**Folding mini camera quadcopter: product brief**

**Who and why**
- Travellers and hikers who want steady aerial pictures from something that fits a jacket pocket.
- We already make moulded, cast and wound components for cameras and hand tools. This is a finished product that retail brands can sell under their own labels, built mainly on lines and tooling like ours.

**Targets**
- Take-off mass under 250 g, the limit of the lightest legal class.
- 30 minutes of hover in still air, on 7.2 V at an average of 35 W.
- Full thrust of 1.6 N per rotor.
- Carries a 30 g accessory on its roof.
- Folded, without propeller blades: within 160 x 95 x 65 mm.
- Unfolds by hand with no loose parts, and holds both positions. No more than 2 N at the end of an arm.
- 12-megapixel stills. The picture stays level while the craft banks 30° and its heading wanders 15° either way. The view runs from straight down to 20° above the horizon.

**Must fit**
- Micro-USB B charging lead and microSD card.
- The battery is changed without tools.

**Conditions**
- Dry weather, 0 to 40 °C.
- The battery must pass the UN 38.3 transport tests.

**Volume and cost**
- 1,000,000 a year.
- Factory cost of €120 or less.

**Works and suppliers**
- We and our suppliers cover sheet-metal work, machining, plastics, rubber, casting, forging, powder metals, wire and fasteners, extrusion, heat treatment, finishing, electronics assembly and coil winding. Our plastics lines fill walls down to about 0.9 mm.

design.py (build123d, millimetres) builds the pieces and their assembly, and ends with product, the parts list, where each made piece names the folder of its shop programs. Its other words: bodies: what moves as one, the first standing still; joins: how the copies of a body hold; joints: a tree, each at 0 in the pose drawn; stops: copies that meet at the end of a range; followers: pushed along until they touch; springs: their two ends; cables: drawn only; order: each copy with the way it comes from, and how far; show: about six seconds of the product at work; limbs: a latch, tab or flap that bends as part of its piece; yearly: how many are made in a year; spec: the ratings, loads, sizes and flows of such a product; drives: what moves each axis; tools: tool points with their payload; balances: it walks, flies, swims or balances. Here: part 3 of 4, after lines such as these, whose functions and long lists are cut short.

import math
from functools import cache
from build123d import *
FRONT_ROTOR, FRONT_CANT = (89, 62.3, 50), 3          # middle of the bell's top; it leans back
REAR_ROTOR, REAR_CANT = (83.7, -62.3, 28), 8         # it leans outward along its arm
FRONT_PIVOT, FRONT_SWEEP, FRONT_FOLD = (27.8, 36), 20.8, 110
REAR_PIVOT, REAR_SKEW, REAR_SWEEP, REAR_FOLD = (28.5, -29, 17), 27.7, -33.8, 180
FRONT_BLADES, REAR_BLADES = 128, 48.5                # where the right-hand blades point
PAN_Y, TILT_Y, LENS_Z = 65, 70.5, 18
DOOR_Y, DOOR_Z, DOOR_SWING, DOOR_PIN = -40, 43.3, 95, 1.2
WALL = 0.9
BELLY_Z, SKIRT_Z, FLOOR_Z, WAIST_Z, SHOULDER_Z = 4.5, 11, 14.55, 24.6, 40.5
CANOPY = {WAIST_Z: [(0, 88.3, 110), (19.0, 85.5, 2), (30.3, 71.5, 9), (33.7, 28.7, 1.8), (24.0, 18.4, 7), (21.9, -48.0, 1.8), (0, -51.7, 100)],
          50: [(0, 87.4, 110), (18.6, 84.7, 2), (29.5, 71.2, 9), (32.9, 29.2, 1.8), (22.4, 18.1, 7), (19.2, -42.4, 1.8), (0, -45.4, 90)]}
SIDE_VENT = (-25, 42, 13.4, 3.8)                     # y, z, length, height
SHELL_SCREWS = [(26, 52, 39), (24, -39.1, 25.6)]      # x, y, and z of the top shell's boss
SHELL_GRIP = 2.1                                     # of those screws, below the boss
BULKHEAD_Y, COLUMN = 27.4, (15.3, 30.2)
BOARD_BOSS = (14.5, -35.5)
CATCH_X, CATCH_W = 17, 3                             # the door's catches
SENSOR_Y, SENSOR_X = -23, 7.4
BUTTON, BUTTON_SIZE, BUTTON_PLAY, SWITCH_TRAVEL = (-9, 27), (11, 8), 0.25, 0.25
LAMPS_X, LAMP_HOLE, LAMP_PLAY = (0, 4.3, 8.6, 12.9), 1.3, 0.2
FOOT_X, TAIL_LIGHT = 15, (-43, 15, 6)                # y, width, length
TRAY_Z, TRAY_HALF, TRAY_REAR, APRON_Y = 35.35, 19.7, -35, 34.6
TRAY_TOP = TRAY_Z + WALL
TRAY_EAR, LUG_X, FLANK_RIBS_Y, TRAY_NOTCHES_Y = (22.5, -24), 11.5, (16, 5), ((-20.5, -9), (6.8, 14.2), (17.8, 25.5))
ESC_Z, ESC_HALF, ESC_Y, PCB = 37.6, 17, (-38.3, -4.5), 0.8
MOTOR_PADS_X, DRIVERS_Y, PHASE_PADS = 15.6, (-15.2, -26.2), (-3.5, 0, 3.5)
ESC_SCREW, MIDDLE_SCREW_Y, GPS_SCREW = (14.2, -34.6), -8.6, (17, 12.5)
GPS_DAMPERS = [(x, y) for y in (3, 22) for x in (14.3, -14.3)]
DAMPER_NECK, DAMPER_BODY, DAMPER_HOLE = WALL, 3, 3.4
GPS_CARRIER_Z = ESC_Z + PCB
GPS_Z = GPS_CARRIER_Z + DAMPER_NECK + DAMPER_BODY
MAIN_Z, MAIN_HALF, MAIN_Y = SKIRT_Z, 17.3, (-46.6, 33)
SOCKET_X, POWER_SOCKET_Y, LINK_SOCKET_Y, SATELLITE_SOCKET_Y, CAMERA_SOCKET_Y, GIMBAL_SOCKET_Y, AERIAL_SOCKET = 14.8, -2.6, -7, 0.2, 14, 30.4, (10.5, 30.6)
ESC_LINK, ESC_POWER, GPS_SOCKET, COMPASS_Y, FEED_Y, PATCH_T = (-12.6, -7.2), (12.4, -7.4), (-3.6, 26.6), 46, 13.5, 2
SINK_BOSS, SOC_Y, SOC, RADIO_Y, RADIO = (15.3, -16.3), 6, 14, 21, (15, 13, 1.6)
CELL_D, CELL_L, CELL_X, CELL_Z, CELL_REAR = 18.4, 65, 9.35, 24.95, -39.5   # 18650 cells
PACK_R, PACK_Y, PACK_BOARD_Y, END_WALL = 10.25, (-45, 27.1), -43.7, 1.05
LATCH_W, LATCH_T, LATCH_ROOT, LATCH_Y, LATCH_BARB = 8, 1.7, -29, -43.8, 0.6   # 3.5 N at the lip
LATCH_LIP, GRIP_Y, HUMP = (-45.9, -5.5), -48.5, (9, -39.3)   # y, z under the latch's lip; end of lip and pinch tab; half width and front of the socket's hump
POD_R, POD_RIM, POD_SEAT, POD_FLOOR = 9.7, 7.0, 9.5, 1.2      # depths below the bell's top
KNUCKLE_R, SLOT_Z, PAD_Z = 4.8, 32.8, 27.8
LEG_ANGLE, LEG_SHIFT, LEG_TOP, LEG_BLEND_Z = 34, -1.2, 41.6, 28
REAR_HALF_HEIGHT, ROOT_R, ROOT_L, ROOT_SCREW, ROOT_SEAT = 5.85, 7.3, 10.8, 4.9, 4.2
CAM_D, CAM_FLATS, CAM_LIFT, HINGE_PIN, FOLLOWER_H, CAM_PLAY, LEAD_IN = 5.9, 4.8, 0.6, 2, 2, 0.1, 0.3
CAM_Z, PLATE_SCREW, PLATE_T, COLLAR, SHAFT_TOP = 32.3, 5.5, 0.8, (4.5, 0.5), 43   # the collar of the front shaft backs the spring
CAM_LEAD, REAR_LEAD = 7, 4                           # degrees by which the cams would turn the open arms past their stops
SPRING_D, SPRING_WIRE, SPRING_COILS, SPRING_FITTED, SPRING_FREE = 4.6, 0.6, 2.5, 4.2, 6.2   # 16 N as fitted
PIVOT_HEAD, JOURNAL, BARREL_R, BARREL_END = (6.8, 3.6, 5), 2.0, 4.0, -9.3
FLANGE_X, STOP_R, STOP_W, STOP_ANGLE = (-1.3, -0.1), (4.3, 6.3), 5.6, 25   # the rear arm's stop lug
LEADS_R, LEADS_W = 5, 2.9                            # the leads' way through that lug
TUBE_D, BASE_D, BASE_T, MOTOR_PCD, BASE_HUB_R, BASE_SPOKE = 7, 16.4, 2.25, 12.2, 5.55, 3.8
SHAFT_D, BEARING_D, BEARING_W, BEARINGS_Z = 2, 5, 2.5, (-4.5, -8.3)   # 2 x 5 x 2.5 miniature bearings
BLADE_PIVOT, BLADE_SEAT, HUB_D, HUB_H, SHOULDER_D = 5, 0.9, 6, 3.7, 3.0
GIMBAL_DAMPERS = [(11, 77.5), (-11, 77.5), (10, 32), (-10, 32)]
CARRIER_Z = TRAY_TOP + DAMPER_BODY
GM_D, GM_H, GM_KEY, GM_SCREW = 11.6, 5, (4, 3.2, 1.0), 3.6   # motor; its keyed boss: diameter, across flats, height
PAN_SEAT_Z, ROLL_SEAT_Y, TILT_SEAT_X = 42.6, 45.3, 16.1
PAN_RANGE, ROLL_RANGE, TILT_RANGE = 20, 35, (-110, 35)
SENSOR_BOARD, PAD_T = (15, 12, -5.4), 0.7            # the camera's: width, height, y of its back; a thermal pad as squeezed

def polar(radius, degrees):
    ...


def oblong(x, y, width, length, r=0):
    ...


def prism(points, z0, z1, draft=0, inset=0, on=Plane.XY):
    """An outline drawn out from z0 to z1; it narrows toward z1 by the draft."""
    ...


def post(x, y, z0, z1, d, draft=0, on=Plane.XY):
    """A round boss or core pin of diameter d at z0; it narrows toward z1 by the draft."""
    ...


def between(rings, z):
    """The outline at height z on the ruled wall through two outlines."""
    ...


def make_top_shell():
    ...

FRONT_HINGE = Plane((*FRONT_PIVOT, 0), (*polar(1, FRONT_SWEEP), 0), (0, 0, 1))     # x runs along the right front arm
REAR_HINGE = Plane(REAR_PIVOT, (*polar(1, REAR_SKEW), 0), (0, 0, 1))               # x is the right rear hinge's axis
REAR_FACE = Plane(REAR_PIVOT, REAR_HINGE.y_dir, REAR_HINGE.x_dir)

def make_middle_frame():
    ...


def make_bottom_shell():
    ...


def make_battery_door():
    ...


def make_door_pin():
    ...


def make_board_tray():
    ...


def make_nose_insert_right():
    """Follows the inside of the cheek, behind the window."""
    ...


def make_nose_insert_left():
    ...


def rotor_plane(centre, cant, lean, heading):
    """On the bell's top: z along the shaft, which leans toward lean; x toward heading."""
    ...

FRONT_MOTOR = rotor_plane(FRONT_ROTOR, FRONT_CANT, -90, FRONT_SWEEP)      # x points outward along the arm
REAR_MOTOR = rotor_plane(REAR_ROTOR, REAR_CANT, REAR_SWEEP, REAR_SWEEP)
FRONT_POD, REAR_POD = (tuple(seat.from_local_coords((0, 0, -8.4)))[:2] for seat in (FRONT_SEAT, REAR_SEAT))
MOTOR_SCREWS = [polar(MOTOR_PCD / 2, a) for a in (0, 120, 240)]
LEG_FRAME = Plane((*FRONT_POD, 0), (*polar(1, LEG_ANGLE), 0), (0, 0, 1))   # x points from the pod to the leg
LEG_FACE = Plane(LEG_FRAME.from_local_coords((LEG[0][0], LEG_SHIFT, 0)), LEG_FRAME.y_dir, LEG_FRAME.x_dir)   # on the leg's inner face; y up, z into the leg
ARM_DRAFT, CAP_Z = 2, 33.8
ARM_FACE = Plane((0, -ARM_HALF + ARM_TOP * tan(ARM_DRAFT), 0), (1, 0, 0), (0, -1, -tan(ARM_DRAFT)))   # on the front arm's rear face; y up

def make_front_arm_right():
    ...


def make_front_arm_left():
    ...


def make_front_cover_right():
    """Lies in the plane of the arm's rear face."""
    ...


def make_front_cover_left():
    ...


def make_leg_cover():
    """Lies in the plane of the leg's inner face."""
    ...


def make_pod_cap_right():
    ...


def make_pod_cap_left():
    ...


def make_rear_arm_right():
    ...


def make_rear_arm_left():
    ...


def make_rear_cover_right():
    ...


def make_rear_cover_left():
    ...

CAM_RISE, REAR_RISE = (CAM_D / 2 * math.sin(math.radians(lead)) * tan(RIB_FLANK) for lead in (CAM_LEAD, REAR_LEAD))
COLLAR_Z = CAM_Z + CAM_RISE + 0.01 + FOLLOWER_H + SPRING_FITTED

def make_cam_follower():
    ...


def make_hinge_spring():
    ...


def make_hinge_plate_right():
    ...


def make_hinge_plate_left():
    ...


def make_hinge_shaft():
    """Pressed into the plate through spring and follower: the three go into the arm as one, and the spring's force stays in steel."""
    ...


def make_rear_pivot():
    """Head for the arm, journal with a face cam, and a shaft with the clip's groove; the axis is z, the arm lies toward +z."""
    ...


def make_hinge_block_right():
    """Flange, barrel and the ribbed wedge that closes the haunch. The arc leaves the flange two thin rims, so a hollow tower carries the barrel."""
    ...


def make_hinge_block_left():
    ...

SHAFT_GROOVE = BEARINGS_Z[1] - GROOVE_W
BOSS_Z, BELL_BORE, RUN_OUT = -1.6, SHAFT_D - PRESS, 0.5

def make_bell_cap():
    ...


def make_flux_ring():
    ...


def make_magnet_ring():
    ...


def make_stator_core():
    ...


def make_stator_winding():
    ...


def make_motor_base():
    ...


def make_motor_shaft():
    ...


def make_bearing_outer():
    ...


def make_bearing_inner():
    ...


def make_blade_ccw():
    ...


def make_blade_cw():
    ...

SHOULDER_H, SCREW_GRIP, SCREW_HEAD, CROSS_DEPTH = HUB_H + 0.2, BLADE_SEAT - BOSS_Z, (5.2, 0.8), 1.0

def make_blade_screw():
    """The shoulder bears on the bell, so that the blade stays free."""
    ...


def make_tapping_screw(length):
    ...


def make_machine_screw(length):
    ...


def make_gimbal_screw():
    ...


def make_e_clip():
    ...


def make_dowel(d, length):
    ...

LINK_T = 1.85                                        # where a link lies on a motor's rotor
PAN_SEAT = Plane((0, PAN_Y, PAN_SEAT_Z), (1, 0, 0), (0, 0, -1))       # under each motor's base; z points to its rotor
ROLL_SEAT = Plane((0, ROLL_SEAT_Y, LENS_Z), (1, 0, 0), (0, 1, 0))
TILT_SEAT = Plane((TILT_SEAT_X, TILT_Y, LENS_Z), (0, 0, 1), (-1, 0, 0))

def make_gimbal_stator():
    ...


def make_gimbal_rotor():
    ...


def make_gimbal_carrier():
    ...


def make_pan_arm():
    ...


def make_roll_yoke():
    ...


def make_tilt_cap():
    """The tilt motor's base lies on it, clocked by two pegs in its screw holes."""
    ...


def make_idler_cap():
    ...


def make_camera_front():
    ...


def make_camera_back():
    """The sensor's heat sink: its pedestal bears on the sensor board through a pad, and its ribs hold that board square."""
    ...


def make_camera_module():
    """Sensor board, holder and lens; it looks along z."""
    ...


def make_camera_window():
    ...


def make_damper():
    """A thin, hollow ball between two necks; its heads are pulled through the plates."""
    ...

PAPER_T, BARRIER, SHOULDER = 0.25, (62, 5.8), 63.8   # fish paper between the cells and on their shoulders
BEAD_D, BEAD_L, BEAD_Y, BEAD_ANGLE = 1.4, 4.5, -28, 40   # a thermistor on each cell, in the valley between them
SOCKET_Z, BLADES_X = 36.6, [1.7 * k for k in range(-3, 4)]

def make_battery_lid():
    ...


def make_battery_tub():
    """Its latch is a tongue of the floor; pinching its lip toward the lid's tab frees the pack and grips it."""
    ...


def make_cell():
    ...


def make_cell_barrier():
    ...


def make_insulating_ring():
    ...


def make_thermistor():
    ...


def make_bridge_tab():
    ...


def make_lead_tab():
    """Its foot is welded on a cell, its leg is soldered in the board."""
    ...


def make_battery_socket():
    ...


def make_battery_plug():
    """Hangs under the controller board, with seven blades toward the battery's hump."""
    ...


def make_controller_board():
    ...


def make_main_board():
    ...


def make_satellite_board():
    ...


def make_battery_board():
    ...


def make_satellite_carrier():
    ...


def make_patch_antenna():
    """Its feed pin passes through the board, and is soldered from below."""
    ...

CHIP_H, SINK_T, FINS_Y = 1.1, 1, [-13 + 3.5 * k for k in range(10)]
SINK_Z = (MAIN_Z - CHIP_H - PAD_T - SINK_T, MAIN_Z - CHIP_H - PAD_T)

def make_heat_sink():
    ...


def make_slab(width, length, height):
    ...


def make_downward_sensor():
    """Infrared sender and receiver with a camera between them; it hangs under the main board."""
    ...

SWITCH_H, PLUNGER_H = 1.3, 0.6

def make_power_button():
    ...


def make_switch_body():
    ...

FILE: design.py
@cache
def make_switch_plunger():
    with BuildPart() as plunger:
        add(post(0, 0, -SWITCH_H - PLUNGER_H, 0.5 - SWITCH_H, 1.8))
    return plunger.part


@cache
def make_lamp_guide():
    inside = BELLY_Z + WALL
    with BuildPart() as guide:
        add(prism(oblong(sum(LAMPS_X) / 4, 0, LAMPS_X[-1] + 2.2, 3.6, 1), inside, inside + 1))
        for x in LAMPS_X:
            add([post(x, 0, BELLY_Z + 0.05, inside, LAMP_HOLE - LAMP_PLAY), post(x, 0, inside + 1, MAIN_Z - 1.2, 1.7, 1.5)])
    return guide.part


@cache
def make_tail_light():
    _, width, length = TAIL_LIGHT
    inside = BELLY_Z + WALL
    with BuildPart() as light:
        add([prism(oblong(0, 0, width, length, 1.2), BELLY_Z, inside), prism(oblong(0, 0.5, width + 2, length + 1, 1.2), inside, inside + 1.05)])
    return light.part


def vent_plane():
    """On the inside of the top shell, behind the right side vent; z points inward."""
    y, z, *_ = SIDE_VENT
    def wall(y, z):
        (x0, y0, _), (x1, y1, _) = between(CANOPY, z)[4:6]
        return Vector(x0 + (x1 - x0) * (y - y0) / (y1 - y0) - WALL - 0.04, y, z)
    ahead, up = wall(y + 1, z) - wall(y, z), wall(y, z + 1) - wall(y, z)
    return Plane(wall(y, z), ahead, up.cross(ahead))


# ---------------------------------------------------------------- places
def on_left(plane):
    """The place of the left-hand copy: a piece mirrored about its own XZ plane lies there."""
    flip = lambda v: (-v.X, v.Y, v.Z)
    return Plane(flip(plane.origin), flip(plane.x_dir), flip(plane.z_dir))


def both(plane, *more):
    """Right and left place of a plane, which may be given in the frames before it."""
    for inner in more:
        plane = Plane(plane.location * (inner.location if isinstance(inner, Plane) else inner))
    return [plane.location, on_left(plane).location]


def at(place, x=0, y=0, z=0):
    return [round(v, 4) for v in (place * Pos(x, y, z)).position]


def way(place, x=0, y=0, z=1):
    return [round(b - a, 5) for a, b in zip(place.position, (place * Pos(x, y, z)).position)]


FLIP = Rot(180, 0, 0)
# Motors count front right, front left, rear right, rear left.
BASES = both(FRONT_MOTOR) + both(REAR_MOTOR)
BELLS = both(rotor_plane(FRONT_ROTOR, FRONT_CANT, -90, FRONT_BLADES)) + both(rotor_plane(REAR_ROTOR, REAR_CANT, REAR_SWEEP, REAR_BLADES))
BLADES = [[bell * Rot(0, 0, turn) * Pos(BLADE_PIVOT, 0, BLADE_SEAT) for turn in (0, 180)] for bell in BELLS]
FRONTS, REARS = both(FRONT_HINGE), both(REAR_HINGE)
REAR_AXES = both(REAR_FACE)                          # z along the hinge, outward
FOLLOWERS = both(FRONT_HINGE, Pos(0, 0, CAM_Z + CAM_RISE + 0.01)) + both(REAR_FACE, Pos(0, 0, -JOURNAL - REAR_RISE - 0.01) * Rot(0, 0, 90 - REAR_LEAD) * FLIP)
SPRINGS = [place * Pos(0, 0, FOLLOWER_H) for place in FOLLOWERS]
PLATES = [Pos(k * FRONT_PIVOT[0], FRONT_PIVOT[1], PAD_Z + 0.1) for k in (1, -1)]
LEGS = [place * Rot(0, 0, turn) for place, turn in zip(both(FRONT_HINGE, LEG_FACE), (0, 180))]
SEATS = [PAN_SEAT.location, ROLL_SEAT.location, TILT_SEAT.location]
IDLER = on_left(TILT_SEAT).location
CAMERA, PACK = Pos(0, TILT_Y, LENS_Z), Pos(0, 0, CELL_Z)
PACK_BOARD = Plane((0, PACK_BOARD_Y, CELL_Z), (-1, 0, 0), (0, 1, 0)).location
CLIPS = [bell * Pos(0, 0, SHAFT_GROOVE + 0.03) for bell in BELLS] + both(REAR_FACE, Pos(0, 0, BARREL_END - 0.47) * Rot(0, 0, -90))
HOME = Location()
SIDES = (1, -1)
CELLS = [Plane((k * CELL_X, CELL_REAR + CELL_L * (k > 0), CELL_Z), z_dir=(0, -k, 0)).location for k in SIDES]
BEAD_X, BEAD_Z = polar((CELL_D + BEAD_D) / 2 + 0.01, 180 - BEAD_ANGLE)
BEADS = [Pos(k * (CELL_X + BEAD_X), BEAD_Y, CELL_Z + BEAD_Z) * Rot(90, 0, 0) for k in SIDES]
SHORT_SCREWS = ([plate * Pos(0, k * PLATE_SCREW, 0) * FLIP for plate in PLATES for k in SIDES]                       # 1-4 hinge plates
                + [Pos(k * ESC_SCREW[0], ESC_SCREW[1], ESC_Z + PCB) for k in SIDES]                                  # 5, 6 controller board
                + [Pos(x, y, GPS_CARRIER_Z + DAMPER_NECK) for x, y in (GPS_SCREW, (-GPS_SCREW[0], GPS_SCREW[1]), (0, MIDDLE_SCREW_Y))]   # 7-9 satellite carrier
                + [Pos(k * COLUMN[0], COLUMN[1], TRAY_TOP) for k in SIDES]                                           # 10, 11 tray
                + [Pos(k * BOARD_BOSS[0], BOARD_BOSS[1], MAIN_Z) * FLIP for k in SIDES])                             # 12, 13 main board
LONG_SCREWS = ([Pos(k * TRAY_EAR[0], TRAY_EAR[1], WAIST_Z + 1 + WALL) for k in SIDES]                                # 1, 2 tray and hinge blocks
               + [Pos(k * x, y, SINK_Z[1] - 0.1) * FLIP for x, y in (COLUMN, SINK_BOSS) for k in SIDES]              # 3-6 heat sink
               + [Pos(k * x, y, z - SHELL_GRIP) * FLIP for x, y, z in SHELL_SCREWS for k in SIDES])                  # 7-10 top shell

if __name__ == "__main__":
    assembly = Compound(children=[
        HOME * make_middle_frame(),  # Middle frame-1
        HOME * make_top_shell(),  # Top shell-1
        HOME * make_bottom_shell(),  # Bottom shell-1
        HOME * make_battery_door(),  # Battery door-1
        Plane((LUG_X + 2.6, DOOR_Y, DOOR_Z), z_dir=(1, 0, 0)).location * make_door_pin(),  # Door pin-1
        HOME * make_board_tray(),  # Board tray-1
        HOME * make_nose_insert_right(),  # Right nose insert-1
        HOME * make_nose_insert_left(),  # Left nose insert-1
        *[place * make_slab(SIDE_VENT[2] + 1.6, SIDE_VENT[3] + 1.8, 0.25) for place in both(vent_plane())],  # Vent mesh
        Pos(*BUTTON) * make_power_button(),  # Power button-1
        Pos(0, BUTTON[1]) * make_lamp_guide(),  # Lamp guide-1
        Pos(0, TAIL_LIGHT[0]) * make_tail_light(),  # Tail light-1
        FRONTS[0] * make_front_arm_right(),  # Right front arm-1
        FRONTS[1] * make_front_arm_left(),  # Left front arm-1
        both(FRONT_HINGE, ARM_FACE)[0] * make_front_cover_right(),  # Right front cover-1
        both(FRONT_HINGE, ARM_FACE)[1] * make_front_cover_left(),  # Left front cover-1
        *[place * make_leg_cover() for place in LEGS],  # Leg cover
        *[place * Pos(-0.95 * k, 16, 3.07) * make_slab(3.8, 26, 0.4) for place, k in zip(LEGS, SIDES)],  # Antenna
        FRONTS[0] * Pos(*FRONT_POD, CAP_Z + 0.02) * make_pod_cap_right(),  # Right pod cap-1
        FRONTS[1] * Pos(FRONT_POD[0], -FRONT_POD[1], CAP_Z + 0.02) * make_pod_cap_left(),  # Left pod cap-1
        REARS[0] * make_rear_arm_right(),  # Right rear arm-1
        REARS[1] * make_rear_arm_left(),  # Left rear arm-1
        REARS[0] * make_rear_cover_right(),  # Right rear cover-1
        REARS[1] * make_rear_cover_left(),  # Left rear cover-1
        PLATES[0] * make_hinge_plate_right(),  # Right hinge plate-1
        PLATES[1] * make_hinge_plate_left(),  # Left hinge plate-1
        *[Pos(k * FRONT_PIVOT[0], FRONT_PIVOT[1], COLLAR_Z) * make_hinge_shaft() for k in SIDES],  # Hinge shaft
        REARS[0] * make_hinge_block_right(),  # Right hinge block-1
        REARS[1] * make_hinge_block_left(),  # Left hinge block-1
        *[place * make_rear_pivot() for place in REAR_AXES],  # Rear pivot
        *[place * make_cam_follower() for place in FOLLOWERS],  # Cam follower
        *[place * make_hinge_spring() for place in SPRINGS],  # Hinge spring
        *[place * Pos(ROOT_SCREW, 0, k * ROOT_SEAT) * Rot(90 - 90 * k, 0, 0) * make_machine_screw(4) for place in REARS for k in SIDES],  # Arm screw
        *[place * make_motor_base() for place in BASES],  # Motor base
        *[place * make_stator_core() for place in BASES],  # Stator core
        *[place * make_stator_winding() for place in BASES],  # Stator winding
        *[place * Pos(*spot, -POD_SEAT - POD_FLOOR) * FLIP * make_machine_screw(3) for place in BASES for spot in MOTOR_SCREWS],  # Motor screw
        *[place * make_bell_cap() for place in BELLS],  # Bell cap
        *[place * make_flux_ring() for place in BELLS],  # Flux ring
        *[place * make_magnet_ring() for place in BELLS],  # Magnet ring
        *[place * make_motor_shaft() for place in BELLS],  # Motor shaft
        *[place * make_bearing_outer() for place in [bell * Pos(0, 0, z) for bell in BELLS for z in BEARINGS_Z] + [IDLER * Pos(0, 0, 4.1 - BEARING_W)]],  # Bearing outer ring
        *[place * make_bearing_inner() for place in [bell * Pos(0, 0, z) for bell in BELLS for z in BEARINGS_Z] + [IDLER * Pos(0, 0, 4.1 - BEARING_W)]],  # Bearing inner ring
        *[place * make_e_clip() for place in CLIPS],  # Clip
        *[place * Pos(0, 0, 0.03) * make_blade_ccw() for place in BLADES[1] + BLADES[2]],  # Anticlockwise blade
        *[place * Pos(0, 0, 0.03) * make_blade_cw() for place in BLADES[0] + BLADES[3]],  # Clockwise blade
        *[place * make_blade_screw() for two in BLADES for place in two],  # Blade screw
        Pos(0, 0, ESC_Z) * make_controller_board(),  # Controller board-1
        Pos(0, 0, ESC_Z) * make_battery_plug(),  # Battery plug-1
        Pos(0, 0, GPS_CARRIER_Z) * make_satellite_carrier(),  # Satellite carrier-1
        Pos(0, 0, GPS_Z) * make_satellite_board(),  # Satellite board-1
        Pos(0, GPS_SCREW[1], GPS_Z + PCB) * make_patch_antenna(),  # Patch antenna-1
        *[Pos(x, y, z - DAMPER_BODY / 2) * make_damper() for spots, z in ((GPS_DAMPERS, GPS_Z), (GIMBAL_DAMPERS, CARRIER_Z)) for x, y in spots],  # Damper
        Pos(0, 0, MAIN_Z) * make_main_board(),  # Main board-1
        Pos(0, SOC_Y, MAIN_Z - CHIP_H) * make_slab(SOC, SOC, CHIP_H),  # Video processor-1
        Pos(0, SOC_Y, SINK_Z[1]) * make_slab(12, 12, PAD_T),  # Thermal pad-1
        HOME * make_heat_sink(),  # Heat sink-1
        Pos(0, RADIO_Y, MAIN_Z + PCB) * make_slab(*RADIO),  # Radio module-1
        Pos(0, SENSOR_Y, MAIN_Z) * make_downward_sensor(),  # Downward sensor-1
        Pos(*BUTTON, MAIN_Z) * make_switch_body(),  # Switch body-1
        Pos(*BUTTON, MAIN_Z) * make_switch_plunger(),  # Switch plunger-1
        *[place * make_tapping_screw(4) for place in SHORT_SCREWS],  # Short screw
        *[place * make_tapping_screw(6) for place in LONG_SCREWS],  # Long screw
        HOME * make_gimbal_carrier(),  # Gimbal carrier-1
        HOME * make_pan_arm(),  # Pan arm-1
        HOME * make_roll_yoke(),  # Roll yoke-1
        *[place * make_gimbal_stator() for place in SEATS],  # Gimbal stator
        *[place * make_gimbal_rotor() for place in SEATS],  # Gimbal rotor
        *[seat * place * make_gimbal_screw() for seat in SEATS[:2] for place in (Pos(GM_SCREW, 0, -WALL) * FLIP, Pos(-GM_SCREW, 0, -WALL) * FLIP, Pos(0, 0, GM_H + LINK_T))],  # Gimbal screw
        SEATS[2] * make_tilt_cap(),  # Tilt cap-1
        IDLER * make_idler_cap(),  # Idler cap-1
        IDLER * Pos(0, 0, 1.5) * make_dowel(HINGE_PIN, 6),  # Idler pin-1
        CAMERA * make_camera_front(),  # Camera front-1
        CAMERA * make_camera_back(),  # Camera back-1
        CAMERA * Rot(-90, 0, 0) * make_camera_module(),  # Camera module-1
        CAMERA * Pos(0, SENSOR_BOARD[2], 0) * Rot(90, 0, 0) * make_slab(7, 7, PAD_T),  # Camera pad-1
        CAMERA * make_camera_window(),  # Camera window-1
        PACK * make_battery_tub(),  # Battery tub-1
        PACK * make_battery_lid(),  # Battery lid-1
        *[place * make_cell() for place in CELLS],  # Cell
        *[place * Pos(0, 0, SHOULDER) * make_insulating_ring() for place in CELLS],  # Insulating ring
        Plane((CELL_D / 2 - CELL_X, CELL_REAR + CELL_L / 2, CELL_Z), (0, 1, 0), (1, 0, 0)).location * make_cell_barrier(),  # Cell barrier-1
        BEADS[0] * make_thermistor(),  # Gauge thermistor-1
        BEADS[1] * make_thermistor(),  # Charger thermistor-1
        Plane((0, CELL_REAR + CELL_L, CELL_Z), (1, 0, 0), (0, 1, 0)).location * make_bridge_tab(),  # Bridge tab-1
        *[Plane((k * CELL_X, CELL_REAR, CELL_Z), (0, 0, 1), (0, -1, 0)).location * make_lead_tab() for k in SIDES],  # Lead tab
        PACK_BOARD * make_battery_board(),  # Battery board-1
        PACK_BOARD * Pos(0, SOCKET_Z - CELL_Z, PCB) * make_battery_socket(),  # Battery socket-1
    ])


# ---------------------------------------------------------------- product
GREY, BLACK, DARK, SMOKE = "#d4d5d6 plastic", "#1c1c1e plastic", "#3a3b3e plastic", "#121214 plastic"


def made(folder, material, finish, **more):
    return {"folder": folder, "material": material, "finish": finish, **more}


def bought(name, material, finish, grams, **more):
    return {"bought": name, "material": material, "finish": finish, "grams": grams, **more}


def thread(male, d, pitch, start, end):
    return {"male": male, "d": d, "pitch": pitch, "from": list(start), "to": list(end)}


def copies(name, *numbers):
    return [f"{name}-{n}" for n in numbers]


STATOR, BEARING = "wound stator 1503, 9 slots, 2750 rpm/V, 7.2 V 3.5 A, 5.8 A peak", "miniature ball bearing MR52ZZ 2 x 5 x 2.5"
GIMBAL_MOTOR, SWITCH = "brushless gimbal motor 1105 with ball bearings and two linear Hall sensors in quadrature, 7.2 V 0.25 A, 0.5 A peak", "tactile switch 4.2 x 3.2, 12 V 50 mA"
PIECES = {
    "Middle frame": made("middle_frame", "PC-ABS", GREY),
    "Top shell": made("top_shell", "PC-ABS", GREY),
    "Bottom shell": made("bottom_shell", "PC-ABS", GREY),
    "Battery door": made("battery_door", "PC-ABS", GREY),
    "Board tray": made("board_tray", "PC-ABS", BLACK),
    "Right nose insert": made("nose_insert_right", "PC", SMOKE),
    "Left nose insert": made("nose_insert_left", "PC", SMOKE),
    "Power button": made("power_button", "PC-ABS", GREY),
    "Lamp guide": made("lamp_guide", "PC", "clear"),
    "Tail light": made("tail_light", "PC", "clear"),
    "Right front arm": made("front_arm_right", "PA6-GF30", GREY),
    "Left front arm": made("front_arm_left", "PA6-GF30", GREY),
    "Right front cover": made("front_cover_right", "PA6-GF30", GREY),
    "Left front cover": made("front_cover_left", "PA6-GF30", GREY),
    "Leg cover": made("leg_cover", "PA6-GF30", GREY),
    "Right pod cap": made("pod_cap_right", "PA6-GF30", GREY),
    "Left pod cap": made("pod_cap_left", "PA6-GF30", GREY),
    "Right rear arm": made("rear_arm_right", "PA6-GF30", GREY),
    "Left rear arm": made("rear_arm_left", "PA6-GF30", GREY),
    "Right rear cover": made("rear_cover_right", "PA6-GF30", GREY),
    "Left rear cover": made("rear_cover_left", "PA6-GF30", GREY),
    "Right hinge plate": made("hinge_plate_right", "stainless steel 420", "blackened steel"),
    "Left hinge plate": made("hinge_plate_left", "stainless steel 420", "blackened steel"),
    "Right hinge block": made("hinge_block_right", "PA6-GF30", "#77797c plastic"),
    "Left hinge block": made("hinge_block_left", "PA6-GF30", "#77797c plastic"),
    "Rear pivot": made("rear_pivot", "stainless steel 420", "stainless steel", threads=[thread(False, 1.6, 0.35, (0, -PIVOT_HEAD[2] / 2, ROOT_SCREW), (0, PIVOT_HEAD[2] / 2, ROOT_SCREW))]),
    "Hinge shaft": made("hinge_shaft", "stainless steel 420", "stainless steel"),
    "Cam follower": made("cam_follower", "stainless steel 420", "stainless steel"),
    "Hinge spring": made("hinge_spring", "spring steel", "steel"),
    "Motor base": made("motor_base", "aluminium A380", "aluminium", threads=[thread(False, 1.6, 0.35, (*spot, -POD_SEAT), (*spot, BASE_T - POD_SEAT)) for spot in MOTOR_SCREWS]),
    "Bell cap": made("bell_cap", "aluminium A380", "aluminium", threads=[thread(False, 2, 0.4, (k * BLADE_PIVOT, 0, BLADE_SEAT - RUN_OUT), (k * BLADE_PIVOT, 0, BOSS_Z)) for k in SIDES]),
    "Flux ring": made("flux_ring", "mild steel S235", "nickel"),
    "Motor shaft": made("motor_shaft", "stainless steel 420", "stainless steel"),
    "Anticlockwise blade": made("blade_ccw", "PA6-GF30", DARK),
    "Clockwise blade": made("blade_cw", "PA6-GF30", DARK),
    "Blade screw": made("blade_screw", "bolt steel 23MnB4", "blackened steel", threads=[thread(True, 2, 0.4, (0, 0, -0.4), (0, 0, -SCREW_GRIP))]),
    "Controller board": made("controller_board", "FR4", "black"),
    "Main board": made("main_board", "FR4", "black"),
    "Satellite board": made("satellite_board", "FR4", "black"),
    "Battery board": made("battery_board", "FR4", "green"),
    "Satellite carrier": made("satellite_carrier", "PA6-GF30", BLACK),
    "Damper": made("damper", "silicone", "black rubber"),
    "Heat sink": made("heat_sink", "aluminium A380", "black paint"),
    "Gimbal carrier": made("gimbal_carrier", "PA6-GF30", DARK),
    "Pan arm": made("pan_arm", "PA6-GF30", DARK),
    "Roll yoke": made("roll_yoke", "PA6-GF30", DARK),
    "Tilt cap": made("tilt_cap", "PA6-GF30", DARK),
    "Idler cap": made("idler_cap", "PA6-GF30", DARK),
    "Camera front": made("camera_front", "PC-ABS", BLACK),
    "Camera back": made("camera_back", "aluminium A380", "black paint"),
    "Battery tub": made("battery_tub", "PC-ABS V0", DARK),
    "Battery lid": made("battery_lid", "PC-ABS V0", DARK),
    "Cell barrier": made("cell_barrier", "card", "#3f6b5a plastic"),
    "Bridge tab": made("bridge_tab", "copper", "copper"),
    "Lead tab": made("lead_tab", "copper", "copper"),
    "Door pin": made("door_pin", "stainless steel 420", "stainless steel"),
    "Idler pin": {"bought": "ISO2338 2x6"},
    "Short screw": {"bought": "TAPPING 1.6x4", "finish": "blackened steel"},
    "Long screw": {"bought": "TAPPING 1.6x6", "finish": "blackened steel"},
    "Motor screw": {"bought": "ISO7045 M1.6x3", "finish": "blackened steel"},                   # motor, arm, blade and gimbal screws have a locking patch
    "Arm screw": {"bought": "ISO7045 M1.6x4"},
    "Clip": {"bought": "DIN6799 1.5"},
    "Gimbal screw": bought("micro screw M1.2 x 2.5, cross recess", "steel", "blackened steel", 0.03, threads=[thread(True, 1.2, 0.25, (0, 0, 0), (0, 0, -2.5))]),
    "Stator core": bought(STATOR, "steel", "blackened steel", 1.4),
    "Stator winding": bought(STATOR, "copper", "copper", 1.1),
    "Magnet ring": bought("neodymium magnet ring N38SH, 12 poles, 16.8 x 15.3 x 3", "neodymium", "nickel", 0.7),
    "Bearing outer ring": bought(BEARING, "steel", "steel", 0.13),
    "Bearing inner ring": bought(BEARING, "steel", "steel", 0.06),
    "Gimbal stator": bought(GIMBAL_MOTOR, "aluminium", "blackened steel", 1.0, threads=[thread(False, 1.2, 0.25, (k * GM_SCREW, 0, 0), (k * GM_SCREW, 0, 1.6)) for k in SIDES]),
    "Gimbal rotor": bought(GIMBAL_MOTOR, "steel", "blackened steel", 1.0, threads=[thread(False, 1.2, 0.25, (0, 0, GM_H + GM_KEY[2]), (0, 0, GM_H + GM_KEY[2] - 2.2))]),
    "Camera module": bought("camera module, 1/2.3 inch 12 MP, 83 degree f/2.8 lens, with inertial sensor, 3.3 V 0.6 W", "PC", SMOKE, 2.6),
    "Camera window": bought("coated cover glass 13.2 x 9.4 x 0.5", "glass", "clear", 0.15),
    "Patch antenna": bought("ceramic GNSS patch antenna 20 x 20 x 2, pin-fed, self-adhesive", "ceramic", "#d9b9a0 plastic", 3.1),
    "Antenna": bought("self-adhesive strip antenna 2.4 / 5.8 GHz", "FR4", BLACK, 0.15),
    "Downward sensor": bought("infrared time-of-flight and optical-flow module, 3.3 V 0.2 W", "PC", SMOKE, 1.2),
    "Video processor": bought("video processor, BGA 14 x 14, 2 W", "epoxy", BLACK, 0.45),
    "Thermal pad": bought("self-adhesive thermal pad 12 x 12 x 1, 3 W/mK", "silicone", "#5b9bd5 plastic", 0.25),   # drawn as squeezed to 0.7
    "Camera pad": bought("self-adhesive thermal pad 7 x 7 x 1, 3 W/mK", "silicone", "#5b9bd5 plastic", 0.1),
    "Radio module": bought("shielded radio module 15 x 13, 2.4 / 5.8 GHz 2 x 2, SDIO, with crystal, amplifiers and filters, 3.3 V 1.5 W", "nickel silver", "nickel", 0.7),
    "Switch body": bought(SWITCH, "PA6", BLACK, 0.04),
    "Switch plunger": bought(SWITCH, "PA6", BLACK, 0.01),
    "Vent mesh": bought("self-adhesive dust mesh, open polyester cloth", "fabric", "black", 0.01),
    "Battery plug": bought("blade battery connector, 7 way 20 A, plug", "PA6", BLACK, 0.4),
    "Battery socket": bought("battery receptacle for blades, 7 way 20 A", "PA6", BLACK, 0.3),
    "Cell": bought("lithium-ion cell 18650, 3.6 V 2400 mAh 20 A", "steel", "#7fae8a plastic", 43),
    "Insulating ring": bought("self-adhesive fish-paper ring for 18650 cells", "card", "#3f6b5a plastic", 0.05),
    "Gauge thermistor": bought("NTC bead thermistor 10k, with leads", "epoxy", BLACK, 0.02),
    "Charger thermistor": bought("NTC bead thermistor 100k, with leads", "epoxy", BLACK, 0.02),
}

ARMS = ["front right", "front left", "rear right", "rear left"]
HANDS = ["Right", "Left"]
BLADE_COPIES = [copies("Clockwise blade", 1, 2), copies("Anticlockwise blade", 1, 2), copies("Anticlockwise blade", 3, 4), copies("Clockwise blade", 3, 4)]
SPIN = {f"{arm} rotor": hand for arm, hand in zip(ARMS, (-1, 1, 1, -1))}   # motor reaction presses the front arms open
BLADE_SWING = [-128, 125]                            # until one blade meets the other
UP, DOWN, AHEAD, AFT = [0, 0, 1], [0, 0, -1], [0, 1, 0], [0, -1, 0]
bodies, joins, joints, stops, followers, springs, drives, order = {"frame": ["Middle frame-1"]}, [], [], [], [], [], [], []


def put(names, source=None, travel=None, **more):
    return {"put": [names] if isinstance(names, str) else names, **({"from": source, "travel": travel} if source else {}), **more}


def group(name, *steps):
    order.append({"group": name, "steps": list(steps)})
    return "@" + name


def join(how, first, *others):
    joins.extend([other, first, how] for other in others)


def back(vector):
    return [-v for v in vector]


def times(vector, length):
    return [round(v * length, 3) for v in vector]


def bearing(n):
    return [f"Bearing outer ring-{n}", f"Bearing inner ring-{n}"]


# rotors, arms and their hinges; folded, the blades lie in line with their arms
STOWED = {f"{end} {hand.lower()} {joint}": angle * (side if joint == "rotor" else 1) for hand, side in zip(HANDS, SIDES) for end, joint, angle in
          (("rear", "rotor", REAR_SWEEP - REAR_BLADES), ("rear", "fold", REAR_FOLD), ("front", "rotor", FRONT_SWEEP - FRONT_BLADES + 180), ("front", "fold", FRONT_FOLD))}

for n, arm in enumerate(ARMS, 1):
    hand, side, front = HANDS[(n - 1) % 2], SIDES[(n - 1) % 2], n < 3
    base, bell, follower, up = BASES[n - 1], BELLS[n - 1], FOLLOWERS[n - 1], way(BASES[n - 1])
    shell, screws = f"{hand} {'front' if front else 'rear'} arm-1", copies("Motor screw", 3 * n - 2, 3 * n - 1, 3 * n)
    cover, stator = shell.replace("arm", "cover"), [f"Stator core-{n}", f"Stator winding-{n}"]
    bodies[f"{arm} arm"] = [shell, cover, f"Motor base-{n}", *stator, *screws, *copies("Bearing outer ring", 2 * n - 1, 2 * n)]
    bodies[f"{arm} rotor"] = [f"Bell cap-{n}", f"Flux ring-{n}", f"Magnet ring-{n}", f"Motor shaft-{n}", f"Clip-{n}", *copies("Bearing inner ring", 2 * n - 1, 2 * n), *copies("Blade screw", 2 * n - 1, 2 * n)]
    bodies[f"{arm} follower"] = [f"Cam follower-{n}"]
    join("press", f"Motor base-{n}", *copies("Bearing outer ring", 2 * n - 1, 2 * n))
    join("glue", f"Motor base-{n}", stator[0])
    join("glue", f"Flux ring-{n}", f"Bell cap-{n}", f"Magnet ring-{n}")
    join("press", f"Motor shaft-{n}", f"Bell cap-{n}")
    join("snap", f"Motor shaft-{n}", f"Clip-{n}")
    join("glue", shell, cover)
    bell_group = group(f"{arm} bell", put(f"Bell cap-{n}"), put(f"Motor shaft-{n}", up, 12), put(f"Flux ring-{n}", back(up), 10), put(f"Magnet ring-{n}", back(up), 10))
    motor = group(f"{arm} motor", put(f"Motor base-{n}"), put(bearing(2 * n - 1), up, 5), put(bearing(2 * n), back(up), 6), put(stator, up, 8), put(bell_group, up, 12),
                  put(f"Clip-{n}", path=[times(way(bell, -1, 0, 0), 2.2), times(up, -4)]))
    steps = [put(shell), put(motor, up, 8), put(screws, back(up), 12)]
    if front:
        leg = way(LEGS[n - 1], 0, 0, -1)
        bodies[f"{arm} arm"] += [f"Leg cover-{n}", f"Antenna-{n}", f"{hand} pod cap-1"]
        join("glue", shell, f"Leg cover-{n}", f"Antenna-{n}", f"{hand} pod cap-1")
        join("press", f"{hand} hinge plate-1", f"Hinge shaft-{n}")
        steps += [put(f"{hand} pod cap-1", path=[[0, 0, -4], times(way(FRONTS[n - 1], -1, 0, 0), 12)]), put(f"Antenna-{n}", leg, 8), put(f"Leg cover-{n}", leg, 8), put(cover, way(both(FRONT_HINGE, ARM_FACE)[n - 1]), 8)]
        fold = {"at": at(FRONTS[n - 1], z=SLOT_Z), "axis": [0, 0, -side], "range": [0, FRONT_FOLD], "holds_by": [f"Cam follower-{n}", f"{hand} hinge plate-1"]}
        stops += [{"joint": f"{arm} fold", "at": angle, "between": [shell, "Middle frame-1"]} for angle in (0, FRONT_FOLD)]
        cam, carrier, rise = f"{hand} hinge plate-1", f"{arm} arm", CAM_RISE
    else:
        bodies[f"{arm} arm"] += [f"Rear pivot-{n - 2}", f"Clip-{n + 2}", *copies("Arm screw", 2 * n - 5, 2 * n - 4)]
        join("snap", f"Rear pivot-{n - 2}", f"Clip-{n + 2}")
        steps += [put(cover, DOWN, 8)]
        fold = {"at": at(REARS[n - 3]), "axis": times(way(REAR_AXES[n - 3]), side), "range": [0, REAR_FOLD], "lifted": True, "holds_by": [f"Cam follower-{n}", f"Rear pivot-{n - 2}"]}
        stops += [{"joint": f"{arm} fold", "at": angle, "between": [shell, f"{hand} hinge block-1"]} for angle in (0, REAR_FOLD)]
        cam, carrier, rise = f"Rear pivot-{n - 2}", "frame", REAR_RISE
    group(f"{arm} arm", *steps)
    rear = f"rear {hand.lower()}"                                                              # it folds first
    stowed = {name: STOWED[name] for name in [f"{rear} rotor"] + [f"{rear} fold", f"{arm} rotor"] * front}
    joints += [{"name": f"{arm} fold", "type": "hinge", "on": "frame", "moves": f"{arm} arm", "after": stowed, **fold},
               {"name": f"{arm} cam", "type": "slide", "on": carrier, "moves": f"{arm} follower", "at": at(follower), "axis": way(follower), "range": [-rise, CAM_LIFT - rise]},
               {"name": f"{arm} rotor", "type": "hinge", "on": f"{arm} arm", "moves": f"{arm} rotor", "at": at(bell), "axis": up}]
    for k, place in enumerate(BLADES[n - 1]):                                                  # spinning holds the blades out
        name, hand_of_rotor = f"{arm} blade {k + 1}", SPIN[f"{arm} rotor"]
        bodies[name] = [BLADE_COPIES[n - 1][k]]
        joints.append({"name": name, "type": "hinge", "on": f"{arm} rotor", "moves": name, "at": at(place), "axis": times(up, hand_of_rotor), "range": BLADE_SWING, "holds_by": "load"})
    followers.append({"joint": f"{arm} cam", "between": [f"Cam follower-{n}", cam], "toward": -1})
    springs.append({"copy": f"Hinge spring-{n}", "from": [f"{arm} follower", at(SPRINGS[n - 1])], "to": ["frame", at(SPRINGS[n - 1], z=SPRING_FITTED)]})
    # 2,750 rpm a volt gives 3.47 N mm an ampere: 12 N mm at 3.5 A, 20 at 5.8 A. The winding has 0.42 ohm, so the propeller reaches this speed on 6.8 V.
    drives.append({"joint": f"{arm} rotor", "by": [stator[0], f"Magnet ring-{n}"], "rated": 0.012, "peak": 0.02, "speed": 82000})

# gimbal
bodies["pan"] = ["Pan arm-1", "Gimbal rotor-1", "Gimbal stator-2", *copies("Gimbal screw", 3, 4, 5)]
bodies["roll"] = ["Roll yoke-1", "Gimbal rotor-2", "Gimbal stator-3", "Gimbal screw-6", "Tilt cap-1", "Idler cap-1", "Bearing outer ring-9"]
bodies["camera"] = ["Camera front-1", "Camera back-1", "Camera module-1", "Camera pad-1", "Camera window-1", "Gimbal rotor-3", "Idler pin-1", "Bearing inner ring-9"]
joints += [{"name": "gimbal pan", "type": "hinge", "on": "frame", "moves": "pan", "at": at(SEATS[0]), "axis": UP, "range": [-PAN_RANGE, PAN_RANGE]},
           {"name": "gimbal roll", "type": "hinge", "on": "pan", "moves": "roll", "at": at(SEATS[1]), "axis": AHEAD, "range": [-ROLL_RANGE, ROLL_RANGE]},
           {"name": "gimbal tilt", "type": "hinge", "on": "roll", "moves": "camera", "at": at(SEATS[2]), "axis": [1, 0, 0], "range": list(TILT_RANGE)}]
stops += [{"joint": joint["name"], "at": angle, "between": between} for joint, between in
          zip(joints[-3:], (["Pan arm-1", "Gimbal carrier-1"], ["Roll yoke-1", "Pan arm-1"], ["Camera back-1", "Roll yoke-1"])) for angle in joint["range"]]
drives += [{"joint": f"gimbal {name}", "by": [f"Gimbal stator-{n}", f"Gimbal rotor-{n}"], "rated": 0.002, "peak": 0.004, "speed": 120} for n, name in enumerate(("pan", "roll", "tilt"), 1)]
join("glue", "Camera front-1", "Camera back-1", "Camera module-1", "Camera window-1", "Idler pin-1", "Gimbal rotor-3")
join("glue", "Camera back-1", "Camera pad-1")
join("glue", "Roll yoke-1", "Gimbal stator-3", "Tilt cap-1", "Idler cap-1")
join("glue", "Tilt cap-1", "Gimbal stator-3")
join("glue", "Idler cap-1", "Bearing outer ring-9")
join("glue", "Idler pin-1", "Bearing inner ring-9")
motor_of = lambda n: [f"Gimbal stator-{n}", f"Gimbal rotor-{n}"]
group("camera back", put("Camera back-1"), put("Camera pad-1", AHEAD, 10))
group("camera", put("Camera front-1"), put("Camera module-1", AFT, 16), put("Camera window-1", AHEAD, 4), put("@camera back", AFT, 12))
group("tilt drive", put("Tilt cap-1"), put(motor_of(3), [-1, 0, 0], 4))
group("idler", put("Idler cap-1"), put(bearing(9), [1, 0, 0], 5))
group("gimbal", put("Pan arm-1"), put(motor_of(1), UP, 6), put("Gimbal screw-3", DOWN, 8), put("Gimbal carrier-1", UP, 8), put(copies("Gimbal screw", 1, 2), UP, 6),
      put(motor_of(2), AHEAD, 8), put(copies("Gimbal screw", 4, 5), AFT, 6), put("Roll yoke-1", AHEAD, 30), put("Gimbal screw-6", AHEAD, 28), put("@camera", AHEAD, 22),
      put("@tilt drive", [1, 0, 0], 8), put("Idler pin-1", [-1, 0, 0], 10), put("@idler", [-1, 0, 0], 8))

# battery, door and power button
CATCH_BEND, LATCH_BEND = 7, 3.6
bodies["battery"] = ["Battery tub-1", "Battery lid-1", "Cell-1", "Cell-2", "Bridge tab-1", "Lead tab-1", "Lead tab-2", "Battery board-1", "Battery socket-1",
                     "Cell barrier-1", *copies("Insulating ring", 1, 2), "Gauge thermistor-1", "Charger thermistor-1"]
bodies["door"], bodies["button"], bodies["plunger"] = ["Battery door-1", "Door pin-1"], ["Power button-1"], ["Switch plunger-1"]
CATCHES = {f"{hand.lower()} door catch": CATCH_BEND for hand in HANDS}
limbs = [*({"name": name, "of": "Battery door-1", "box": [[k * CATCH_X - 1.7, -46.6, FLOOR_Z - 1], [k * CATCH_X + 1.7, -38, FLOOR_Z + 1.5]],
            "at": [k * CATCH_X, -46.6, FLOOR_Z + 0.7], "axis": [1, 0, 0], "range": [0, CATCH_BEND]} for name, k in zip(CATCHES, SIDES)),
         {"name": "battery latch", "of": "Battery tub-1", "box": [[-LATCH_W / 2 - 0.3, GRIP_Y - 1, -PACK_R - 1], [LATCH_W / 2 + 0.3, LATCH_ROOT, -1]],
          "at": [0, LATCH_ROOT, CELL_Z - PACK_R + LATCH_T / 2], "axis": [-1, 0, 0], "range": [0, LATCH_BEND]}]
# the hand swings the door; shut, its two catches hold it, as its latch holds the battery
joints += [{"name": "door", "type": "hinge", "on": "frame", "moves": "door", "at": [0, DOOR_Y, DOOR_Z], "axis": [-1, 0, 0], "range": [0, DOOR_SWING], "after": CATCHES, "holds_by": "hand"},
           {"name": "battery", "type": "slide", "on": "frame", "moves": "battery", "at": [0, 0, CELL_Z], "axis": AFT, "range": [0, 78], "comes_out": True,
            "after": {**CATCHES, "door": DOOR_SWING, "battery latch": LATCH_BEND}},
           {"name": "power button", "type": "slide", "on": "frame", "moves": "button", "at": [*BUTTON, BELLY_Z], "axis": UP, "range": [0, BUTTON_PLAY + SWITCH_TRAVEL], "holds_by": "hand"},
           {"name": "power switch", "type": "slide", "on": "frame", "moves": "plunger", "at": [*BUTTON, MAIN_Z], "axis": UP, "range": [0, SWITCH_TRAVEL]}]
followers.append({"joint": "power switch", "between": ["Switch plunger-1", "Power button-1"], "toward": -1})
join("weld", "Battery tub-1", "Battery lid-1")                                                 # ultrasonic, in the step; drawn as welded, with the tub's ridge melted away
join("weld", "Bridge tab-1", "Cell-1", "Cell-2")
join("solder", "Battery board-1", "Lead tab-1", "Lead tab-2", "Battery socket-1")
join("weld", "Cell-1", "Lead tab-1")
join("weld", "Cell-2", "Lead tab-2")
join("glue", "Battery tub-1", "Cell-1", "Cell-2")
join("glue", "Cell-1", "Insulating ring-1", "Gauge thermistor-1")
join("glue", "Cell-2", "Insulating ring-2", "Charger thermistor-1", "Cell barrier-1")
join("snap", "Door pin-1", "Battery door-1")
group("right cell", put("Cell-1"), put("Insulating ring-1", AFT, 4), put("Gauge thermistor-1", UP, 6))
group("left cell", put("Cell-2"), put("Insulating ring-2", AHEAD, 4), put("Charger thermistor-1", UP, 6), put("Cell barrier-1", [1, 0, 0], 4))
group("cells", put("@right cell"), put("Bridge tab-1", AHEAD, 4), put("@left cell", [-1, 0, 0], 10), put(copies("Lead tab", 1, 2), AFT, 6), put("Battery board-1", AFT, 6), put("Battery socket-1", AHEAD, 6))
group("battery", put("Battery tub-1"), put("@cells", UP, 14), put("Battery lid-1", UP, 16))

# boards and shells; gimbal and satellite board float on their dampers, but are listed with the frame
join("solder", "Controller board-1", "Battery plug-1")
join("solder", "Satellite board-1", "Patch antenna-1")
join("solder", "Main board-1", "Video processor-1", "Radio module-1", "Downward sensor-1", "Switch body-1")
join("glue", "Middle frame-1", "Right nose insert-1", "Left nose insert-1")
join("glue", "Top shell-1", "Vent mesh-1", "Vent mesh-2")
join("glue", "Bottom shell-1", "Lamp guide-1", "Tail light-1")
join("glue", "Video processor-1", "Thermal pad-1")
join("snap", "Middle frame-1", "Bottom shell-1")
for plate, dampers in (("Satellite carrier-1", (1, 2, 3, 4)), ("Satellite board-1", (1, 2, 3, 4)), ("Gimbal carrier-1", (5, 6, 7, 8)), ("Middle frame-1", (5, 6)), ("Board tray-1", (7, 8))):
    join("snap", plate, *copies("Damper", *dampers))
for n, hand in enumerate(HANDS, 1):
    out = way(REAR_AXES[n - 1])
    group(f"{hand} front hinge", put(f"Hinge shaft-{n}"), put(f"Hinge spring-{n}", DOWN, 14), put(f"Cam follower-{n}", DOWN, 10), put(f"{hand} hinge plate-1", DOWN, 8))
    group(f"{hand} rear hinge", put(f"{hand} hinge block-1"), put(f"Hinge spring-{n + 2}", out, 16), put(f"Cam follower-{n + 2}", out, 12), put(f"Rear pivot-{n}", out, 18), put(f"Clip-{n + 4}", way(CLIPS[n + 3], -1, 0, 0), 6))
group("controller", put("Controller board-1"), put("Battery plug-1", DOWN, 4))
group("receiver", put("Satellite board-1"), put("Patch antenna-1", UP, 4))
group("satellite module", put("Satellite carrier-1"), put(copies("Damper", 1, 2, 3, 4), UP, 5), put("@receiver", UP, 5))
group("tray", put("Board tray-1"), put("@controller", UP, 12), put(copies("Short screw", 5, 6), UP, 12))
group("main board", put("Main board-1"), put(["Video processor-1", "Downward sensor-1"], DOWN, 5), put(["Switch body-1", "Switch plunger-1"], DOWN, 5), put("Radio module-1", UP, 4))
group("belly", put("Bottom shell-1"), put(["Lamp guide-1", "Tail light-1", "Power button-1"], UP, 14))
order.append(put("Middle frame-1"))
for n, (hand, side) in enumerate(zip(HANDS, SIDES), 1):
    order += [put(f"{hand} nose insert-1", path=[[-1.5 * side, -1.2, 0.5], [0, 0, 14]]), put(f"@{ARMS[n - 1]} arm", [side, 0, 0], 16),
              put(f"@{hand} front hinge", DOWN, 18), put(copies("Short screw", 2 * n - 1, 2 * n), DOWN, 10),
              put(f"@{hand} rear hinge", UP, 18), put(f"@{ARMS[n + 1]} arm", way(REAR_AXES[n - 1]), 12), put(f"Arm screw-{2 * n - 1}", UP, 10), put(f"Arm screw-{2 * n}", DOWN, 10)]
order += [put("@tray", UP, 42), put(copies("Short screw", 10, 11) + copies("Long screw", 1, 2), UP, 24), put(copies("Damper", 5, 6, 7, 8), UP, 12),
          put("@gimbal", path=[[0, 0, 2.6], [0, -5.8, 0], [0, 0, 36]]), put("@satellite module", UP, 10), put(copies("Short screw", 7, 8, 9), UP, 12),
          put("@main board", DOWN, 12), put(copies("Short screw", 12, 13), DOWN, 10), put("Thermal pad-1", DOWN, 8), put("Heat sink-1", DOWN, 10), put(copies("Long screw", 3, 4, 5, 6), DOWN, 12),
          put("@belly", DOWN, 14), put("Door pin-1", [1, 0, 0], 40)]
group("top", put("Top shell-1"), put("Vent mesh-1", path=[[-3, 0, 0], [0, 0, -22]]), put("Vent mesh-2", path=[[3, 0, 0], [0, 0, -22]]))
order += [put("@top", UP, 28), put(copies("Long screw", 7, 8, 9, 10), DOWN, 26), put("@battery", AFT, 80), put("Battery door-1", AFT, 16)]
for n in range(1, 5):
    order += [put(BLADE_COPIES[n - 1], way(BELLS[n - 1]), 5), put(copies("Blade screw", 2 * n - 1, 2 * n), way(BELLS[n - 1]), 8)]

# Supply: two 18650 cells, 7.2 V and 20 A at most, through the pack's 20 A fuse, its protection switches and the blade plug to the controller board.
#   The pack's gauge tells the flight processor each cell's voltage, the current and the temperature, so that it lands before the protection opens.
#   7.2 V, 17.4 A: four three-phase drivers on the controller board. Each gives 5.8 A peak to its motor by three leads, and the processor limits their sum;
#                  the motors have no sensor: dividers read each phase's back voltage, and an amplifier on each driver's shunt reports its current.
#   7.2 V, 2.6 A: through a 3 A fuse and four wires to the main board: three gimbal drivers (0.5 A peak each), the converter, and back from the USB charger.
#   3.3 V, 2.1 A: from the converter: flight and gimbal processors, radio, flash, card, downward sensor and lamps on the main board; the satellite board by its
#                 flat cable; through a 0.5 A fuse the camera, by its micro-coaxial ribbon, and the gimbal's six Hall sensors, by its motors' flat cable.
#   0.9 V, 1.5 V and 1.8 V, 2.4 W in all: from 3.3 V, for the video processor's core, its memory and its camera port.
#   The antennas in the front legs hang on coaxial cables. The power button wakes the converter; without the ARM line the drivers sleep.
LEAD_D, WIRE_D, COAX_D, FLAT_D, RIBBON_D = 0.8, 0.7, 0.8, 0.15, 0.4
cables = []


def cable(d, finish, *legs):
    """Legs are (body, place, side, points), and a point (x, y, z, direction); the left-hand copy of a limb is mirrored in y, of the frame in x."""
    through = []
    for body, place, side, points in legs:
        flip = lambda v: (v[0] * side, v[1], v[2]) if place is HOME else (v[0], v[1] * side, v[2])
        through += [[body, at(place, *flip(point)), way(place, *flip(tuple(Vector(point[3]).normalized())))] for point in points]
    cables.append({"d": d, "finish": finish, "through": through})


IN, OUT = (-1, 0, 0), (1, 0, 0)
PAD_LEVEL, FRONT_END, MOUTH_Z = ESC_Z + PCB + LEAD_D / 2, FRONT_POD[0], MAIN_Z - 0.5


def round_knuckle(z):
    return [(11, -1.9, z, (-1, -0.1, 0)), (0, -4.5, z, (-1, 0.02, 0))]


def service_loop(lift):
    """A free bow in the haunch: it opens as the leads swing over the barrel with a folding rear arm."""
    return [(26.2, -26.4, 28.1 + lift, (0.45, 1, 0.1)), (27.1, -22.3, 28.1 + lift, AHEAD), (24.3, -19.5, 28.6 + lift, (-1, 0, 0.15)), (21.5, -22.3, 29.2 + lift, AFT), (21.4, -26.2, 29.4 + lift, (-0.15, -1, 0.15))]


# three leads to each motor, and a coaxial cable to each antenna
for n, side in enumerate(SIDES):
    front, rear = f"{ARMS[n]} arm", f"{ARMS[n + 2]} arm"
    for k, finish in zip((1, 0, -1), ("red rubber", "white rubber", "black rubber")):
        z, pad = 37 + 0.85 * k, DRIVERS_Y[0] + PHASE_PADS[k + 1]
        cable(LEAD_D, finish, (front, BASES[n], side, [(-6.1, -0.85 * k, -6.8, DOWN), (-6.1, -0.85 * k, -9.4, DOWN)]),
              (front, FRONTS[n], side, [(FRONT_END - 7.9, 0.6, z - 0.1, (-0.62, -0.72, -0.25)), (FRONT_END - 13.5, -0.9, z + 0.5, (-1, 0, 0.1)), (35, -0.9, z, IN), *round_knuckle(z)]),
              ("frame", HOME, side, [(23.5, 32.3, z, IN), (20.5, 29.2, z, AFT), (19.8, pad + 11, z, AFT), (19.4, pad + 3.6, PAD_LEVEL + 0.1, AFT), (MOTOR_PADS_X, pad, PAD_LEVEL, IN)]))
        (y, z), pad, climb = polar(LEADS_R, STOP_ANGLE + 10 * k), DRIVERS_Y[1] + PHASE_PADS[k + 1], -30.4 + 0.85 * k
        cable(LEAD_D, finish, (rear, BASES[n + 2], side, [(-6.2, 0.85 * k - 0.8, -6.8, DOWN), (-6.1, 0.85 * k - 1, -8.9, (0, -0.2, -1)), (-8.7, 0.85 * k - 2.2, -11.8, (-1, -0.3, -0.1))]),
              (rear, REARS[n], side, [(17 + 0.85 * k, -32, 0.5, (-0.47, 0.88, 0.05)), (7.9, -12, 0.2 + 0.85 * k, (-0.1, 1, 0)), (8.2, 1.2, 0.3 + 0.8 * k, (0, 1, 0.08 - 0.16 * k)),
                                      (4.8, y - 0.1, z - 0.1, (-1, 0.1, 0.2)), (FLANGE_X[0], y, z, IN)]),
              ("frame", REARS[n], side, [(-4 + 0.1 * k, y - 0.6, z + 2.9, (0, -0.35, 1)), (-3.6, 1.6 - 0.4 * k, 8.4 + 0.7 * k, (0.35, -0.1 - 0.1 * k, 1))]),
              ("frame", HOME, side, [*service_loop(0.85 * k), (19.3, climb + 0.15 * (k + 1), 33.4, (-0.1, 0.08 * (k + 1), 1)),
                                     (19.3, pad - 1.3 * (k + 1) - 0.5, 36.4 + 0.2 * k, (0, 0.6 * (k + 1) + 0.1, 1)), (MOTOR_PADS_X, pad, PAD_LEVEL + 0.1, (-1, 0, -0.25))]))
    leg = both(FRONT_HINGE, LEG_FRAME)[n]
    cable(COAX_D, "black rubber", (front, leg, side, [(10.8, LEG_SHIFT - 0.3, 24, UP), (8.9, LEG_SHIFT, 28.8, (-0.65, 0, 1)), (6.6, LEG_SHIFT, 33.4, (-0.3, 0, 1)), (3.4, LEG_SHIFT, 36.4, (-1, 0, 0.05))]),
          (front, FRONTS[n], side, [(FRONT_END - 6.5, 0.2, 35.6, IN), (FRONT_END - 14, 0.6, 36.9, IN), (20, 0.2, 35.7, (-1, -0.15, -0.03)), *round_knuckle(35.3)]),
          ("frame", HOME, side, [(23.6, 32.4, 35.3, (-1, 0.15, 0)), (19.8, 33.3, 31.5, (-0.2, 0.03, -1)), (16.6, 33.8, 13, (-0.1, 0, -1)),
                                 (13.6, 33.6, MAIN_Z - 1.2, (-1, -0.3, 0)), (*AERIAL_SOCKET, MAIN_Z - 1.2, (-0.5, -1, 0))]))


def down_the_side(y, z=MOUTH_Z):
    """Between tunnel and shell, under the battery, through the floor and round the main board's edge to a socket beneath it."""
    return [(21.4, y, 28, DOWN), (20.4, y, 20, (-0.3, 0, -1)), (18.6, y, FLOOR_Z, DOWN), (18.8, y, z + 2.3, DOWN), (SOCKET_X + 1.4, y, z - 0.1, IN)]


# four wires and a 13-way flat cable to the controller board, a 15-way one to the satellite board; each flat cable and ribbon is one line of its thickness
for k, finish in zip((-1.5, -0.5, 0.5, 1.5), ("black rubber", "black rubber", "red rubber", "red rubber")):
    x, y, z = ESC_POWER[0] + 1.2 * k, POWER_SOCKET_Y + 0.9 - 0.8 * k, ESC_Z + PCB + 0.7
    cable(WIRE_D, finish, ("frame", HOME, 1, [(x, ESC_POWER[1] + 2, z, AHEAD), (16.6, y, z - 1.3, (1, 0, -0.8)), (20.2, y, 33.9, (0.65, 0, -1)), *down_the_side(POWER_SOCKET_Y - 1.2 * k, MAIN_Z - 0.8)]))
cable(FLAT_D, "black plastic", ("frame", HOME, -1, [(-ESC_LINK[0], ESC_LINK[1] + 1.4, ESC_Z + PCB + 0.4, AHEAD), (15.6, -3, ESC_Z, (1, 0, -0.6)), (20.2, -4.5, 33.6, (0.6, -0.3, -1)), *down_the_side(LINK_SOCKET_Y)]))
cable(FLAT_D, "#b8741f plastic", ("frame", HOME, -1, [(1.4 - GPS_SOCKET[0], GPS_SOCKET[1], GPS_Z + PCB + 0.4, OUT), (17, 27.4, GPS_Z + 0.6, (1, 0, -0.2)), (21.3, 21, 39.6, (0, -1, -0.3)),
                                                     (21.4, 2, 33.5, (0, -0.7, -1)), *down_the_side(SATELLITE_SOCKET_Y)]))


def to_gimbal(x):
    """From the socket under the main board round its front edge, up behind the apron and through the tray."""
    return [(x, GIMBAL_SOCKET_Y + 1.4, MOUTH_Z, AHEAD), (x, MAIN_Y[1] + 0.7, MOUTH_Z + 1.3, UP), (x, 31.8, TRAY_Z, UP)]


def to_camera(x):
    """From its socket round the main board's edge, forward over the board, and up beside the gimbal's cable."""
    y, z = CAMERA_SOCKET_Y, MOUTH_Z + 2.6
    return [(SOCKET_X + 1.4, y, MOUTH_Z, OUT), (MAIN_HALF + 1.4, y + 0.6, MOUTH_Z + 1.3, (0, 0.4, 1)), (16.6, y + 2.4, z, (-1, 1, 0)), (10, 28.8, z, (-0.3, 1, 0)), (8, 31.4, z + 4, (-0.3, 0, 1)), (x, 31.8, TRAY_Z, UP)]


def to_yoke(start, side):
    """Down the apron in a free loop, round the roll motor and along the yoke."""
    x = start[-1][0]
    return [("frame", HOME, side, [*start, (x, 34.4, 38, AHEAD), (x, 37, TRAY_Z - 1, DOWN)]), ("pan", HOME, side, [(3, 42.6, 19, (1, -0.1, -0.25))]),
            ("roll", HOME, side, [(12, 52, LENS_Z, (0.2, 1, 0)), (15.2, 55.6, LENS_Z, (0.75, 0.65, 0)), (16.6, 60.4, LENS_Z, AHEAD), (15.15, 64.2, LENS_Z, (-0.1, 1, 0))])]


# the gimbal's flat cable branches to the pan, roll and tilt motors; the camera's ribbon takes the left-hand side
cable(FLAT_D, "black plastic", ("frame", HOME, 1, [*to_gimbal(-0.8), (0, 38, 40.9, AHEAD), (0, 50.5, 41.2, (0, 1, 0.1)), (0, 59, 44.9, AHEAD), (0, PAN_Y - 3.4, PAN_SEAT_Z, DOWN)]))
cable(FLAT_D, "black plastic", ("frame", HOME, 1, [*to_gimbal(0.4), (0.4, 34.4, 38, AHEAD), (0.4, 37, TRAY_Z - 1, DOWN)]), ("pan", HOME, 1, [(0, 42.6, LENS_Z - 3.4, AHEAD), (0, ROLL_SEAT_Y, LENS_Z - 3.4, AHEAD)]))
cable(FLAT_D, "black plastic", *to_yoke(to_gimbal(2), 1), ("roll", HOME, 1, [(15.15, TILT_Y - GM_D / 2, LENS_Z, AHEAD)]))
coil = [(15 - a / 170, TILT_Y - polar(4.4, a)[0], LENS_Z - polar(4.4, a)[1], (-0.08, *polar(1, a - 90))) for a in (60, 150, 240, 330, 400)]   # one turn round the idler
cable(RIBBON_D, "black rubber", *to_yoke(to_camera(2), -1), ("roll", HOME, -1, coil[:2]),
      ("camera", HOME, -1, [*coil[2:], (10.4, TILT_Y, LENS_Z - 4.6, IN), (6.8, TILT_Y - 4.4, LENS_Z - 4.6, AFT)]))
